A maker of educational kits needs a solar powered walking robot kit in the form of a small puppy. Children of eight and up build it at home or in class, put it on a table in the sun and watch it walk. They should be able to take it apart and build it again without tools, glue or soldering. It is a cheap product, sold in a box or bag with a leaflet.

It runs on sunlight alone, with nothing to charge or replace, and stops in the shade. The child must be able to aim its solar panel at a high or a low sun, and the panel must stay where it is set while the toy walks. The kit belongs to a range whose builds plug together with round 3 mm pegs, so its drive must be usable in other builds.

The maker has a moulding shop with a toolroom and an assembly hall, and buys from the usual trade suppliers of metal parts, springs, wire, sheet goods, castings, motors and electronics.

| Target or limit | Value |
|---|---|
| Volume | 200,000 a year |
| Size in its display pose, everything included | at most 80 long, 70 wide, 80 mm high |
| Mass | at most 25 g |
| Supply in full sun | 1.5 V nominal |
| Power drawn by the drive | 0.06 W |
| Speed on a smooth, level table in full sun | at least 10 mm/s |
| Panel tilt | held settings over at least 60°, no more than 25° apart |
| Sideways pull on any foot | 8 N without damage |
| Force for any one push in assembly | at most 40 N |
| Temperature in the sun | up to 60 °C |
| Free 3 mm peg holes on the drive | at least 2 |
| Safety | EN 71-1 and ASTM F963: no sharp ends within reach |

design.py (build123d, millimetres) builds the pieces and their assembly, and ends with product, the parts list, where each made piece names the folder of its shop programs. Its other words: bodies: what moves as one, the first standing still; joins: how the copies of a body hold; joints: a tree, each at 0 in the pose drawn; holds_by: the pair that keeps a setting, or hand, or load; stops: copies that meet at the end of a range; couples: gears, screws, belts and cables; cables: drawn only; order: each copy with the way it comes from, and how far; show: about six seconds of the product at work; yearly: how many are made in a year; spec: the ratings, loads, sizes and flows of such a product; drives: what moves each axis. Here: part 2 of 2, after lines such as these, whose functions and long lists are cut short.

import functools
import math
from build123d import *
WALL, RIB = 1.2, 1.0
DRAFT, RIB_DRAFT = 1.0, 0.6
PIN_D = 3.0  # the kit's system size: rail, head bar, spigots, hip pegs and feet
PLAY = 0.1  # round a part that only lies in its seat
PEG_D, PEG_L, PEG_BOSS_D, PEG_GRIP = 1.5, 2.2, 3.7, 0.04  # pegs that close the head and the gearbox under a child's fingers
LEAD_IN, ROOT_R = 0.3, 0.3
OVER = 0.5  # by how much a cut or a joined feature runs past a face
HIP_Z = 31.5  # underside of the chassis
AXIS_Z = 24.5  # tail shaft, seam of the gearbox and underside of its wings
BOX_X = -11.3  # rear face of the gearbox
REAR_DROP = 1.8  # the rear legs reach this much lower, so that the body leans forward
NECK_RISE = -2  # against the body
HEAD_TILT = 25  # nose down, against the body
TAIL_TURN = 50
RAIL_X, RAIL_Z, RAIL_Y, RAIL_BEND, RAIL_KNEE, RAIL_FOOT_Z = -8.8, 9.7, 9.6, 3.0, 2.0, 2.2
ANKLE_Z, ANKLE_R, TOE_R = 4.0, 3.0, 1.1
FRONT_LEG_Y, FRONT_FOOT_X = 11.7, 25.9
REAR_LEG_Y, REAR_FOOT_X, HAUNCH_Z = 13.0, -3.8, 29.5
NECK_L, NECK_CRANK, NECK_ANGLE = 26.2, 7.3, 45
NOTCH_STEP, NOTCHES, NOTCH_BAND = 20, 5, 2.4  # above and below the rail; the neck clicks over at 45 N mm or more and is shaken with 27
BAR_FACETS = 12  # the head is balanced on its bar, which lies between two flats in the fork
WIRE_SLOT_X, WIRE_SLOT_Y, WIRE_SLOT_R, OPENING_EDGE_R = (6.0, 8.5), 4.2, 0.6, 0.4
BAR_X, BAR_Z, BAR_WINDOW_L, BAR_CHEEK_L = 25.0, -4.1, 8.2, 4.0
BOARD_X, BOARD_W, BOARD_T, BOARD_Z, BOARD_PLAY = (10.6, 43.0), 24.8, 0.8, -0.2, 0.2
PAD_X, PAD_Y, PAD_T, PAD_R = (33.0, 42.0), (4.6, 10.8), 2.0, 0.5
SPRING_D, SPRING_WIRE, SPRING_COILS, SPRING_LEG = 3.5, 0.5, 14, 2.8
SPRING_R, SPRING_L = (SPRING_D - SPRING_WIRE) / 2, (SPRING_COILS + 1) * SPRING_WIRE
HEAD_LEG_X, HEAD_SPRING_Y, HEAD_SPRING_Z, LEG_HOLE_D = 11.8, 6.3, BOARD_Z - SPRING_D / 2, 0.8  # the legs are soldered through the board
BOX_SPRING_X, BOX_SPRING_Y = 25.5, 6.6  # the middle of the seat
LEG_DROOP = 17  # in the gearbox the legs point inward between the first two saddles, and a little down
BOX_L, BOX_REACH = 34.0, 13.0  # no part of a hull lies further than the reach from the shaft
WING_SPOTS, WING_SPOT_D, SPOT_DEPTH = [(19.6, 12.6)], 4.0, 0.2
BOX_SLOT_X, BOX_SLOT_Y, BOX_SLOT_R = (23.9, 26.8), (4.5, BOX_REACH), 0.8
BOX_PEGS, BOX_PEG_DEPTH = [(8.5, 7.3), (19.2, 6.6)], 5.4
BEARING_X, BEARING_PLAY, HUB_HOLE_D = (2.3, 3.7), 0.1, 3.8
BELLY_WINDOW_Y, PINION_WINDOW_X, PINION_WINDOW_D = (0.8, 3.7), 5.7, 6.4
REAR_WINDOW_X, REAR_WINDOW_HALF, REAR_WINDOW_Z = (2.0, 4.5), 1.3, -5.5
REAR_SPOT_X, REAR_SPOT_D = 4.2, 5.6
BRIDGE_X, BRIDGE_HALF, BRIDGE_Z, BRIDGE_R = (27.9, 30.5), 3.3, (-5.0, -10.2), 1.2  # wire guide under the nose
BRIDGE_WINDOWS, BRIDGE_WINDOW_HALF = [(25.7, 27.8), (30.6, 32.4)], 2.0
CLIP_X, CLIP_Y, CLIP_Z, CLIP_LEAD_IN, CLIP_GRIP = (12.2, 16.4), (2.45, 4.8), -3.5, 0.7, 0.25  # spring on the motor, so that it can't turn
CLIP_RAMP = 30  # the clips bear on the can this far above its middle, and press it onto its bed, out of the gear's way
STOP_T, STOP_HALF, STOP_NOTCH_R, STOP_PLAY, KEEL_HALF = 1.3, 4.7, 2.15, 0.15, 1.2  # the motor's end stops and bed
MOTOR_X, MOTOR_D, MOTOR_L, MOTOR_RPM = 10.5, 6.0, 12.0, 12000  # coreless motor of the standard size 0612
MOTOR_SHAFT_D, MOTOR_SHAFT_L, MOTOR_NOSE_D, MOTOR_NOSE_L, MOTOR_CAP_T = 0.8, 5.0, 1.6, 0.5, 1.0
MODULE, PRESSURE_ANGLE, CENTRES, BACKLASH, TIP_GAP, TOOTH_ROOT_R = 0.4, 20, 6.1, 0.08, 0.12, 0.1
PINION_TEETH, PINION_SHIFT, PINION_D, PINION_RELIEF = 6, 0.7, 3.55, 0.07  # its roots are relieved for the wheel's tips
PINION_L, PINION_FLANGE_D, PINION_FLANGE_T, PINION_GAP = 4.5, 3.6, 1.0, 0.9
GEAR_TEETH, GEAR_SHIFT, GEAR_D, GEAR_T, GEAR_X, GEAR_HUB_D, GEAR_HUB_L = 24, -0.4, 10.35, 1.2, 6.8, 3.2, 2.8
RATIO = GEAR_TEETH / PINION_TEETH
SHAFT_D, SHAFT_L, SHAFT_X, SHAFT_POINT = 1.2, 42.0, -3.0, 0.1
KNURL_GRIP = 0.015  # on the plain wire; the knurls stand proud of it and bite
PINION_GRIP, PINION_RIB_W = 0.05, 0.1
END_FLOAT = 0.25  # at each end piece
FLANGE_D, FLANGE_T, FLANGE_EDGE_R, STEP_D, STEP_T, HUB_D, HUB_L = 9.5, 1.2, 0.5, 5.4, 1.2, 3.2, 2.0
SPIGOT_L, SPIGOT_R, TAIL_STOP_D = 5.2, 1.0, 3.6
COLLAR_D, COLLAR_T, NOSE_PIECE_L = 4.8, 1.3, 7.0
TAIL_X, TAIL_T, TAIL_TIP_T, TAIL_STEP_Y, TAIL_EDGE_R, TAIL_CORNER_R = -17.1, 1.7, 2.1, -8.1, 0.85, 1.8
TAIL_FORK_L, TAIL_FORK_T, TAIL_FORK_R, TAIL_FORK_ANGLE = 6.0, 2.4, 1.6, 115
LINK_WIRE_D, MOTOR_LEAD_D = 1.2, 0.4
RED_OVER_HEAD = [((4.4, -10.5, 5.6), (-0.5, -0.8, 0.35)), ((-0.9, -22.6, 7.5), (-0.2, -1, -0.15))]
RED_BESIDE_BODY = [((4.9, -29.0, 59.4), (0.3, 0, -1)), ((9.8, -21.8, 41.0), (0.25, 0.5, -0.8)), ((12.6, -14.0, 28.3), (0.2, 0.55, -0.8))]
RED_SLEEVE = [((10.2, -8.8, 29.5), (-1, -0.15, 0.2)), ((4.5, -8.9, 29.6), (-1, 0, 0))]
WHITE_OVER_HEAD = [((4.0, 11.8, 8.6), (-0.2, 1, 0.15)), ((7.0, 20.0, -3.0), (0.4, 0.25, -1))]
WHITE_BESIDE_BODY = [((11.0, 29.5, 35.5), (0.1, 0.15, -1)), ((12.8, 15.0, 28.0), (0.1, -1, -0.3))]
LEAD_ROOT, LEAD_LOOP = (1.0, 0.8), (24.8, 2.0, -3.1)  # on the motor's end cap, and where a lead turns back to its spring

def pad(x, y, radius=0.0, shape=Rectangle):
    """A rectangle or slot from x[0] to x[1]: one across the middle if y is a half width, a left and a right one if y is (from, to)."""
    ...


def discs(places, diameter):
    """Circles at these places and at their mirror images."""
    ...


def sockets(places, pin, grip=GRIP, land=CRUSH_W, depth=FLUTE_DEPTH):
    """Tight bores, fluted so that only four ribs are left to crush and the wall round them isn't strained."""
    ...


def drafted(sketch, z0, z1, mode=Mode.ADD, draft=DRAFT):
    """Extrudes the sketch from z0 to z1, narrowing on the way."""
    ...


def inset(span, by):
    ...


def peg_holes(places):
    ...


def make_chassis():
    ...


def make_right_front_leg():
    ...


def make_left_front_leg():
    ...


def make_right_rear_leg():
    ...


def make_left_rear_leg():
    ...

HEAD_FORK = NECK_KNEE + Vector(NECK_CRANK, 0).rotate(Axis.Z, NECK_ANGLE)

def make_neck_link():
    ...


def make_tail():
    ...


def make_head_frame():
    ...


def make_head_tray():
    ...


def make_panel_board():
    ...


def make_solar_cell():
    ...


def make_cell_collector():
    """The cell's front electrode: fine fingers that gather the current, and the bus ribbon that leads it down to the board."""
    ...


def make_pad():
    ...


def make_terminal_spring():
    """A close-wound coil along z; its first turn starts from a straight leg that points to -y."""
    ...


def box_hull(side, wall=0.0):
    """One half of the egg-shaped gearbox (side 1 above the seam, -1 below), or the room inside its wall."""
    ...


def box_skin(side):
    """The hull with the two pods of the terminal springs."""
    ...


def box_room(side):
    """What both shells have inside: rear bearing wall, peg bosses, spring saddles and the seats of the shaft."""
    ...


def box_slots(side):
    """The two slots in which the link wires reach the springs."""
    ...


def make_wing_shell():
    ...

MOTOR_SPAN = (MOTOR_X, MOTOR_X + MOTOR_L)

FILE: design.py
@functools.cache
def motor_shell_skin():
    with BuildPart() as part:
        drafted(pad(BRIDGE_X, BRIDGE_HALF, BRIDGE_R), *BRIDGE_Z)
        fillet(part.edges().group_by(Axis.Z)[0], BRIDGE_R - LEAD_IN)
        add(box_skin(-1))
    return part.part


@functools.cache
def motor_shell_room():
    rear, front = inset(MOTOR_SPAN, -STOP_PLAY)
    with BuildPart() as part:
        add(box_room(-1))
        peg_holes(BOX_PEGS)
        drafted(discs(BOX_PEGS, PEG_D - PLAY), 0, -BOX_PEG_DEPTH)
        with BuildPart(mode=Mode.SUBTRACT):  # the motor's end stops, notched for pinion and leads, and its bed
            for x in ((rear - STOP_T, rear), (front, front + STOP_T)):
                drafted(pad(x, STOP_HALF), -BOX_REACH, CLIP_Z, draft=RIB_DRAFT)
            drafted(pad((0, BOX_L), STOP_NOTCH_R), 0, -CENTRES - STOP_NOTCH_R, Mode.SUBTRACT)
            drafted(pad(inset(MOTOR_SPAN, -OVER), KEEL_HALF), -BOX_REACH, -CENTRES - MOTOR_D / 2)
        with BuildPart(mode=Mode.SUBTRACT) as clips:
            drafted(pad(CLIP_X, CLIP_Y), -BOX_REACH, CLIP_Z, draft=RIB_DRAFT)
            chamfer(clips.edges().filter_by(Axis.X).group_by(Axis.Z)[-1].sort_by(Axis.Y)[1:3], CLIP_LEAD_IN)
    return part.part


@functools.cache
def motor_shell_windows():
    with BuildPart() as part:
        with BuildSketch(mode=Mode.PRIVATE) as spot:
            add(discs([(REAR_SPOT_X, 0)], REAR_SPOT_D))
            add(pad((PINION_WINDOW_X - RIB, BOX_L), REAR_SPOT_D), mode=Mode.SUBTRACT)
        drafted(spot.sketch, -BOX_REACH, -PIN_D)
        add(box_hull(-1, SPOT_DEPTH), mode=Mode.SUBTRACT)
        drafted(pad(MOTOR_SPAN, BELLY_WINDOW_Y), -BOX_REACH, -CENTRES)
        drafted(pad(MOTOR_SPAN, (MOTOR_D - CLIP_GRIP) / 2 / math.cos(math.radians(CLIP_RAMP))), -CENTRES, CLIP_Z, draft=CLIP_RAMP)
        box_slots(-1)
        with BuildSketch(mode=Mode.PRIVATE) as half_moon:
            add(discs([(PINION_WINDOW_X, 0)], PINION_WINDOW_D))
            add(pad((0, PINION_WINDOW_X), PINION_WINDOW_D), mode=Mode.SUBTRACT)
        drafted(half_moon.sketch, -BOX_REACH, -CENTRES)
        drafted(pad(REAR_WINDOW_X, REAR_WINDOW_HALF), -BOX_REACH, REAR_WINDOW_Z)
        for x in BRIDGE_WINDOWS:
            drafted(pad(x, BRIDGE_WINDOW_HALF), BRIDGE_Z[1], CLIP_Z)
    return part.part


def make_motor_shell():
    with BuildPart() as part:
        add(motor_shell_skin())
        add(motor_shell_room(), mode=Mode.SUBTRACT)
        add(motor_shell_windows(), mode=Mode.SUBTRACT)
    return part.part


# ---------------------------------------------------------------- Drive
def involute_teeth(teeth, shift, tip_d, root_d, backlash=0.0, relief=0.0):
    """The outline of a spur gear, one tooth on +x; inside the base circle the flanks run radially, or are set back by the relief at the root."""
    alpha = math.radians(PRESSURE_ANGLE)
    base = MODULE * teeth / 2 * math.cos(alpha)
    thickness = MODULE * (math.pi / 2 + 2 * shift * math.tan(alpha)) - backlash

    def point(radius, side, tooth):
        roll = math.acos(min(base / radius, 1))
        half = thickness / (MODULE * teeth) + math.tan(alpha) - alpha - math.tan(roll) + roll - (relief / radius if radius < base else 0)
        angle = side * half + 2 * math.pi * tooth / teeth
        return radius * math.cos(angle), radius * math.sin(angle)

    radii = [base + (tip_d / 2 - base) * k / 4 for k in range(5)]
    with BuildSketch() as outline:
        with BuildLine():
            for tooth in range(teeth):
                for side in (-1, 1):
                    Line(point(root_d / 2, side, tooth), point(base, side, tooth))
                    Spline(*[point(radius, side, tooth) for radius in radii])
                RadiusArc(point(tip_d / 2, -1, tooth), point(tip_d / 2, 1, tooth), -tip_d / 2)
                RadiusArc(point(root_d / 2, 1, tooth), point(root_d / 2, -1, tooth + 1), -root_d / 2)
        make_face()
        fillet(outline.vertices().filter_by(lambda v: math.isclose(math.hypot(v.X, v.Y), root_d / 2)), TOOTH_ROOT_R)
    return outline.sketch


def press_bore(diameter, depth=None):
    """A bore from the current location, with a lead-in."""
    CounterSinkHole(diameter / 2, (diameter + LEAD_IN) / 2, depth, counter_sink_angle=50)


def make_pinion():
    with BuildPart() as part:
        extrude(involute_teeth(PINION_TEETH, PINION_SHIFT, PINION_D, 2 * (CENTRES - TIP_GAP) - GEAR_D, relief=PINION_RELIEF), amount=-PINION_L)
        Cylinder(PINION_FLANGE_D / 2, PINION_FLANGE_T, align=(Align.CENTER, Align.CENTER, Align.MAX))
        drafted(sockets([(0, 0)], MOTOR_SHAFT_D, PINION_GRIP, PINION_RIB_W, PINION_GRIP), 0, -PINION_L, Mode.SUBTRACT, 0)
        drafted(discs([(0, 0)], MOTOR_SHAFT_D + LEAD_IN), 0, -LEAD_IN, Mode.SUBTRACT, 35)
    return part.part


def make_gear():
    with BuildPart() as part:
        extrude(involute_teeth(GEAR_TEETH, GEAR_SHIFT, GEAR_D, 2 * (CENTRES - TIP_GAP) - PINION_D, BACKLASH), amount=GEAR_T / 2, both=True)
        Cylinder(GEAR_HUB_D / 2, GEAR_HUB_L)
        fillet(part.edges().filter_by(GeomType.CIRCLE).filter_by(lambda e: math.isclose(e.radius, GEAR_HUB_D / 2)).sort_by(Axis.Z)[1:3], ROOT_R)
        with Locations((0, 0, GEAR_HUB_L / 2)):
            press_bore(SHAFT_D - KNURL_GRIP)
    return part.part


def make_shaft():
    with BuildPart() as part:
        Cylinder(SHAFT_D / 2, SHAFT_L, align=(Align.CENTER, Align.CENTER, Align.MIN))
        chamfer(part.edges().filter_by(GeomType.CIRCLE), SHAFT_POINT)
    return part.part


def end_piece(start, steps, shaft_end):
    """Steps (diameter, z where it ends) from start up to a rounded spigot; the shaft is pressed in from below until it bottoms."""
    with BuildPart() as part:
        for z0, (diameter, z1) in zip([start, *(z for _, z in steps)], steps):
            with BuildSketch(Plane.XY.offset(z0)):
                Circle(diameter / 2)
            extrude(amount=z1 - z0)
        fillet(part.edges().sort_by(Axis.Z)[-1], SPIGOT_R)
        with Locations(Plane((0, 0, start), z_dir=(0, 0, -1))):
            press_bore(SHAFT_D - KNURL_GRIP, shaft_end - start)
    return part.part


def make_tail_hub():
    step, stop = FLANGE_T + STEP_T, BOX_X - END_FLOAT - TAIL_X - TAIL_FORK_T / 2
    with BuildPart() as part:
        add(end_piece(-HUB_L, [(HUB_D, 0), (FLANGE_D, FLANGE_T), (STEP_D, step), (TAIL_STOP_D, stop), (PIN_D, step + SPIGOT_L)], -SHAFT_X - END_FLOAT))
        fillet(part.edges().filter_by(GeomType.CIRCLE).group_by(SortBy.RADIUS)[-1].sort_by(Axis.Z)[-1], FLANGE_EDGE_R)
        roots = [Vector(diameter / 2, z) for diameter, z in ((HUB_D, 0), (STEP_D, FLANGE_T), (TAIL_STOP_D, step))]
        fillet([e for e in part.edges().filter_by(GeomType.CIRCLE) if Vector(e.radius, e.arc_center.Z) in roots], ROOT_R)
    return part.part


def make_nose_piece():
    with BuildPart() as part:
        add(end_piece(0, [(COLLAR_D, COLLAR_T), (PIN_D, NOSE_PIECE_L)], SHAFT_X + SHAFT_L - BOX_L - END_FLOAT))
    return part.part


def make_motor():
    with BuildPart() as part:
        Cylinder(MOTOR_D / 2, MOTOR_L, align=(Align.CENTER, Align.CENTER, Align.MIN))
        fillet(part.edges().filter_by(GeomType.CIRCLE), 0.2)
        Cylinder(MOTOR_NOSE_D / 2, MOTOR_NOSE_L, align=(Align.CENTER, Align.CENTER, Align.MAX))
        Cylinder(MOTOR_SHAFT_D / 2 + 0.02, 2 * (MOTOR_L - MOTOR_CAP_T), mode=Mode.SUBTRACT)
    return part.part


def make_motor_rotor():
    # Only the shaft of the bought motor's rotor
    with BuildPart() as part:
        with BuildSketch(Plane.XY.offset(-MOTOR_SHAFT_L)):
            Circle(MOTOR_SHAFT_D / 2)
        extrude(amount=MOTOR_SHAFT_L + MOTOR_L - MOTOR_CAP_T - PLAY / 2)
    return part.part


# ---------------------------------------------------------------- Places
UPRIGHT = Rot(90, 0, 0)  # stands up a piece that is drawn lying flat
FORWARD, REARWARD = Rot(0, 90, 0), Rot(0, -90, 0)  # lay a round piece along x
LEAN = math.degrees(math.atan2(REAR_DROP, FRONT_FOOT_X - REAR_FOOT_X))
TOE_X = FRONT_FOOT_X + PIN_D / 2 - TOE_R
BODY = Pos(TOE_X, 0, TOE_R) * Rot(0, LEAN, 0) * Pos(-TOE_X, 0, -TOE_R)
GEARBOX = BODY * Pos(BOX_X, 0, AXIS_Z)
MOTOR = GEARBOX * Pos(MOTOR_X, 0, -CENTRES) * FORWARD
SPINDLE = BODY * Pos(0, 0, AXIS_Z) * Rot(TAIL_TURN, 0, 0)
NECK = BODY * Pos(RAIL_X, 0, HIP_Z + RAIL_Z) * Rot(0, -NECK_RISE, 0)
HEAD_HINGE = NECK * Pos(HEAD_FORK.X, 0, HEAD_FORK.Y)
HEAD = HEAD_HINGE * Rot(0, NECK_RISE + HEAD_TILT, 0) * Pos(-BAR_X, 0, -BAR_Z)
PANEL = HEAD * Pos(0, 0, BOARD_Z + BOARD_T)


def box_spring(side):
    """Where a spring lies in the gearbox, turned so that the tip of its leg is the mirror image of the other's."""
    turn = math.degrees(math.atan2(SPRING_LEG, SPRING_R)) - side * (90 - LEG_DROOP)
    return GEARBOX * Pos(BOX_SPRING_X - SPRING_L / 2, side * BOX_SPRING_Y, 0) * FORWARD * Rot(0, 0, turn)


def at(place, x=0.0, y=0.0, z=0.0):
    return [round(v, 4) for v in (place * Pos(x, y, z)).position]


def way(place, x, y, z):
    return [round(v, 6) for v in (place * Pos(Vector(x, y, z).normalized())).position - place.position]


if __name__ == "__main__":
    spring, foam = make_terminal_spring(), make_pad()
    assembly = Compound(children=[
        BODY * Pos(0, 0, HIP_Z) * make_chassis(),  # Chassis-1
        BODY * Pos(0, -FRONT_LEG_Y, 0) * UPRIGHT * make_right_front_leg(),  # Right front leg-1
        BODY * Pos(0, FRONT_LEG_Y, 0) * UPRIGHT * make_left_front_leg(),  # Left front leg-1
        BODY * Pos(0, -REAR_LEG_Y, 0) * UPRIGHT * make_right_rear_leg(),  # Right rear leg-1
        BODY * Pos(0, REAR_LEG_Y, 0) * UPRIGHT * make_left_rear_leg(),  # Left rear leg-1
        GEARBOX * make_wing_shell(),  # Wing shell-1
        GEARBOX * make_motor_shell(),  # Motor shell-1
        MOTOR * make_motor(),  # Motor-1
        MOTOR * make_motor_rotor(),  # Motor rotor-1
        MOTOR * Pos(0, 0, -PINION_GAP) * Rot(0, 0, 180 / PINION_TEETH) * make_pinion(),  # Pinion-1
        GEARBOX * Pos(GEAR_X, 0, 0) * FORWARD * make_gear(),  # Gear-1
        GEARBOX * Pos(SHAFT_X, 0, 0) * FORWARD * make_shaft(),  # Shaft-1
        GEARBOX * Pos(BOX_L + END_FLOAT, 0, 0) * FORWARD * make_nose_piece(),  # Nose piece-1
        SPINDLE * Pos(BOX_X - END_FLOAT, 0, 0) * REARWARD * make_tail_hub(),  # Tail hub-1
        SPINDLE * Pos(TAIL_X, 0, 0) * FORWARD * Rot(0, 0, -TAIL_FORK_ANGLE) * make_tail(),  # Tail-1
        *[box_spring(side) * spring for side in (-1, 1)],  # Terminal spring
        NECK * UPRIGHT * make_neck_link(),  # Neck link-1
        HEAD * make_head_tray(),  # Head tray-1
        HEAD * make_head_frame(),  # Head frame-1
        HEAD * Pos(0, 0, BOARD_Z) * make_panel_board(),  # Panel board-1
        PANEL * make_solar_cell(),  # Solar cell-1
        PANEL * make_cell_collector(),  # Cell collector-1
        *[HEAD * Pos(HEAD_LEG_X + SPRING_WIRE / 2, y, HEAD_SPRING_Z) * REARWARD * Rot(0, 0, 90) * spring for y in (-HEAD_SPRING_Y, HEAD_SPRING_Y)],  # Terminal spring
        *[HEAD * Pos(sum(PAD_X) / 2, side * sum(PAD_Y) / 2, BOARD_Z - PAD_T) * foam for side in (-1, 1)],  # Pad
    ])

AHEAD, BEHIND, ABOVE, BELOW = way(BODY, 1, 0, 0), way(BODY, -1, 0, 0), way(BODY, 0, 0, 1), way(BODY, 0, 0, -1)
WHITE, GREEN, RED = "#f4f2ea plastic", "#10c04c plastic", "#f0284a plastic"


def moulded(folder, finish, material="ABS"):
    return {"folder": folder, "material": material, "finish": finish}


def run(body, place, points):
    return [[body, at(place, *point), way(place, *heading)] for point, heading in points]


def link_wire(finish, side, over_head, beside_body):
    """A link wire from a spring in the head, round the outside, to the spring on the same side of the gearbox."""
    start = ((sum(WIRE_SLOT_X) / 2, side * HEAD_SPRING_Y, BOARD_Z), (0, side * 0.2, 1))
    end = ((sum(BOX_SLOT_X) / 2, side * (BOX_SPRING_Y + SPRING_D / 2), 0), (0, -side, -0.2))
    return {"d": LINK_WIRE_D, "finish": finish, "through": run("head", HEAD, [start, *over_head]) + run("body", BODY, beside_body) + run("body", GEARBOX, [end])}


def wire_sleeve(finish, side, points):
    """The end of a link wire beyond its spring, with the sleeve left on so that it can't touch the other pole."""
    start = ((sum(BOX_SLOT_X) / 2, side * BOX_SPRING_Y, SPRING_D / 2), (-0.4, 0.3 * side, 1))
    return {"d": LINK_WIRE_D, "finish": finish, "through": run("body", GEARBOX, [start]) + run("body", BODY, points)}


def motor_lead(finish, side):
    """A lead from the motor's end cap round to the leg of its spring, clear of the shaft."""
    start = ((MOTOR_SPAN[1], side * LEAD_ROOT[0], LEAD_ROOT[1] - CENTRES), (1, 0, 0))
    loop = ((LEAD_LOOP[0], side * LEAD_LOOP[1], LEAD_LOOP[2]), (0, side * 0.2, 1))
    leg = ["body", at(box_spring(side), SPRING_R, -SPRING_LEG, SPRING_WIRE / 2), way(GEARBOX, -1, side * 0.8, 0)]
    return {"d": MOTOR_LEAD_D, "finish": finish, "through": [*run("body", GEARBOX, [start, loop]), leg]}


MOTOR_NAME = f"coreless DC motor 0612, 1.2 V {MOTOR_RPM} rpm 50 mA"
CELL_NAME = "shingled silicon solar cell 1.5 V 75 mA, epoxy coated, with bus ribbon"
product = {
    "name": "Solar puppy",
    "yearly": 200000,
    "pieces": {
        "Chassis": moulded("chassis", WHITE),
        "Right front leg": moulded("right_front_leg", GREEN),
        "Left front leg": moulded("left_front_leg", GREEN),
        "Right rear leg": moulded("right_rear_leg", GREEN),
        "Left rear leg": moulded("left_rear_leg", GREEN),
        "Wing shell": moulded("wing_shell", WHITE),
        "Motor shell": moulded("motor_shell", WHITE),
        "Pinion": moulded("pinion", "yellow plastic", "acetal (POM)"),
        "Gear": moulded("gear", "white plastic", "acetal (POM)"),
        "Nose piece": moulded("nose_piece", WHITE),
        "Tail hub": moulded("tail_hub", WHITE),
        "Tail": moulded("tail", GREEN),
        "Neck link": moulded("neck_link", WHITE),
        "Head tray": moulded("head_tray", GREEN),
        "Head frame": moulded("head_frame", WHITE),
        "Shaft": {"folder": "shaft", "material": "stainless steel 304", "finish": "stainless steel"},
        "Terminal spring": {"folder": "terminal_spring", "material": "spring steel", "finish": "nickel"},
        "Pad": {"folder": "pad", "material": "foam", "finish": "black foam"},
        "Panel board": {"folder": "panel_board", "material": "FR4", "finish": "black plastic"},
        "Motor": {"bought": MOTOR_NAME, "material": "steel", "finish": "nickel", "grams": 1.5},
        "Motor rotor": {"bought": MOTOR_NAME, "material": "steel", "finish": "steel", "grams": 0.06},
        "Solar cell": {"bought": CELL_NAME, "material": "silicon", "finish": "#0c1a48 plastic", "grams": 0.7},
        "Cell collector": {"bought": CELL_NAME, "material": "copper", "finish": "silver", "grams": 0.1},
    },
    "bodies": {
        "body": ["Chassis-1"],
        "rotor": ["Motor rotor-1", "Pinion-1"],
        "tail": ["Shaft-1", "Gear-1", "Nose piece-1", "Tail hub-1", "Tail-1"],
        "neck": ["Neck link-1"],
        "head": ["Head tray-1", "Head frame-1", "Panel board-1", "Solar cell-1", "Cell collector-1", "Terminal spring-3", "Terminal spring-4", "Pad-1", "Pad-2"],
    },
    "joints": [
        {"name": "tail", "type": "hinge", "on": "body", "moves": "tail", "at": at(GEARBOX, sum(BEARING_X) / 2), "axis": AHEAD},
        {"name": "motor", "type": "hinge", "on": "body", "moves": "rotor", "at": at(MOTOR), "axis": AHEAD},
        {"name": "neck", "type": "hinge", "on": "body", "moves": "neck", "at": at(NECK), "axis": [0, -1, 0], "range": [-3, 170], "holds_by": ["Neck link-1", "Chassis-1"]},
        {"name": "head", "type": "hinge", "on": "neck", "moves": "head", "at": at(HEAD_HINGE), "axis": [0, 1, 0], "range": [-28, 48], "holds_by": ["Neck link-1", "Head tray-1"]},
    ],
    "stops": [{"joint": "head", "at": 48, "between": ["Head tray-1", "Chassis-1"]}],
    "couples": [{"follows": "motor", "drive": "tail", "ratio": -RATIO, "between": ["Pinion-1", "Gear-1"]}],
    # The motor gives about 0.025 mN m running and 0.05 stalled on this cell; the one stage passes 80% of it.
    # The tail asks 0.025 to be lifted, and 0.06 in the bearings at full speed, where it shakes the toy with 0.25 N.
    "drives": [{"joint": "tail", "by": ["Motor-1", "Motor rotor-1"], "rated": 0.00008, "peak": 0.00016, "speed": MOTOR_RPM / RATIO * 360 / 60}],
    "joins": [
        ["Right front leg-1", "Chassis-1", "press"], ["Left front leg-1", "Chassis-1", "press"],
        ["Right rear leg-1", "Chassis-1", "press"], ["Left rear leg-1", "Chassis-1", "press"],
        ["Wing shell-1", "Chassis-1", "press"], ["Wing shell-1", "Motor shell-1", "press"],
        ["Motor-1", "Motor shell-1", "snap"], ["Pinion-1", "Motor rotor-1", "press"],
        ["Gear-1", "Shaft-1", "press"], ["Tail hub-1", "Shaft-1", "press"], ["Nose piece-1", "Shaft-1", "press"],
        ["Tail-1", "Tail hub-1", "press"],
        ["Neck link-1", "Chassis-1", "snap"], ["Head tray-1", "Neck link-1", "snap"],
        ["Head frame-1", "Head tray-1", "press"],
        ["Pad-1", "Panel board-1", "glue"], ["Pad-2", "Panel board-1", "glue"],  # not to the tray, so that the panel lifts out
        ["Solar cell-1", "Panel board-1", "solder"], ["Cell collector-1", "Panel board-1", "solder"],
        ["Terminal spring-3", "Panel board-1", "solder"], ["Terminal spring-4", "Panel board-1", "solder"],
    ],
    # One rail: the solar cell, 1.5 V and 75 mA in full sun, feeds the motor (1.2 V, 50 mA) with no driver or switch; shade stops it.
    # Plus: back of the cell's last strip, board, right head spring, red wire, right gearbox spring, red lead, motor.
    # Minus: motor, black lead, left gearbox spring, white wire, left head spring, board, bus ribbon, front of the first strip.
    "cables": [
        link_wire(RED, -1, RED_OVER_HEAD, RED_BESIDE_BODY),
        wire_sleeve(RED, -1, RED_SLEEVE),
        link_wire("white plastic", 1, WHITE_OVER_HEAD, WHITE_BESIDE_BODY),
        motor_lead("red plastic", -1),
        motor_lead("black plastic", 1),
    ],
    "order": [
        {"put": ["Motor shell-1"]},
        {"group": "motor", "steps": [
            {"put": ["Motor-1", "Motor rotor-1"]},
            {"put": ["Pinion-1"], "from": BEHIND, "travel": 8}]},
        {"put": ["@motor"], "from": ABOVE, "travel": 15},
        {"put": ["Terminal spring-1", "Terminal spring-2"], "from": ABOVE, "travel": 8},
        {"group": "spindle", "steps": [
            {"put": ["Shaft-1"]},
            {"put": ["Gear-1"], "from": BEHIND, "travel": 15},
            {"put": ["Tail hub-1"], "from": BEHIND, "travel": 8},
            {"put": ["Nose piece-1"], "from": AHEAD, "travel": 8}]},
        {"put": ["@spindle"], "from": ABOVE, "travel": 12},
        {"put": ["Wing shell-1"], "from": ABOVE, "travel": 12},
        {"put": ["Right rear leg-1", "Left rear leg-1"], "from": BEHIND, "travel": 12},
        {"group": "chassis", "steps": [
            {"put": ["Chassis-1"]},
            {"put": ["Right front leg-1", "Left front leg-1"], "from": BELOW, "travel": 10}]},
        {"put": ["@chassis"], "from": ABOVE, "travel": 40},
        {"put": ["Neck link-1"], "from": way(NECK, 1, 0, 0), "travel": 40},
        {"group": "head", "steps": [
            {"put": ["Head tray-1"]},
            {"put": ["Pad-1", "Pad-2"], "from": way(HEAD, 0, 0, 1), "travel": 8},
            {"group": "panel", "steps": [
                {"put": ["Panel board-1"]},
                {"put": ["Solar cell-1", "Cell collector-1"], "from": way(HEAD, 0, 0, 1), "travel": 5},
                {"put": ["Terminal spring-3", "Terminal spring-4"], "from": way(HEAD, 0, 0, -1), "travel": 6}]},
            {"put": ["@panel"], "from": way(HEAD, 0, 0, 1), "travel": 10},
            {"put": ["Head frame-1"], "from": way(HEAD, 0, 0, 1), "travel": 10}]},
        {"put": ["@head"], "from": way(NECK * Rot(0, -NECK_ANGLE, 0), 1, 0, 0), "travel": 25},
        {"put": ["Tail-1"], "from": BEHIND, "travel": 10},
    ],
    "show": [
        {"move": {"neck": 2 * NOTCH_STEP, "head": 360 / BAR_FACETS}, "seconds": 1.2},
        {"move": {"head": 0}, "seconds": 0.8},
        {"move": {"neck": 0}, "seconds": 1.0},
        {"move": {"tail": 2160}, "seconds": 3, "steady": True},
    ],
    "spec": {"size": [68, 46, 64], "grams": 19.4, "volts": 1.5, "watts": 0.06},
}
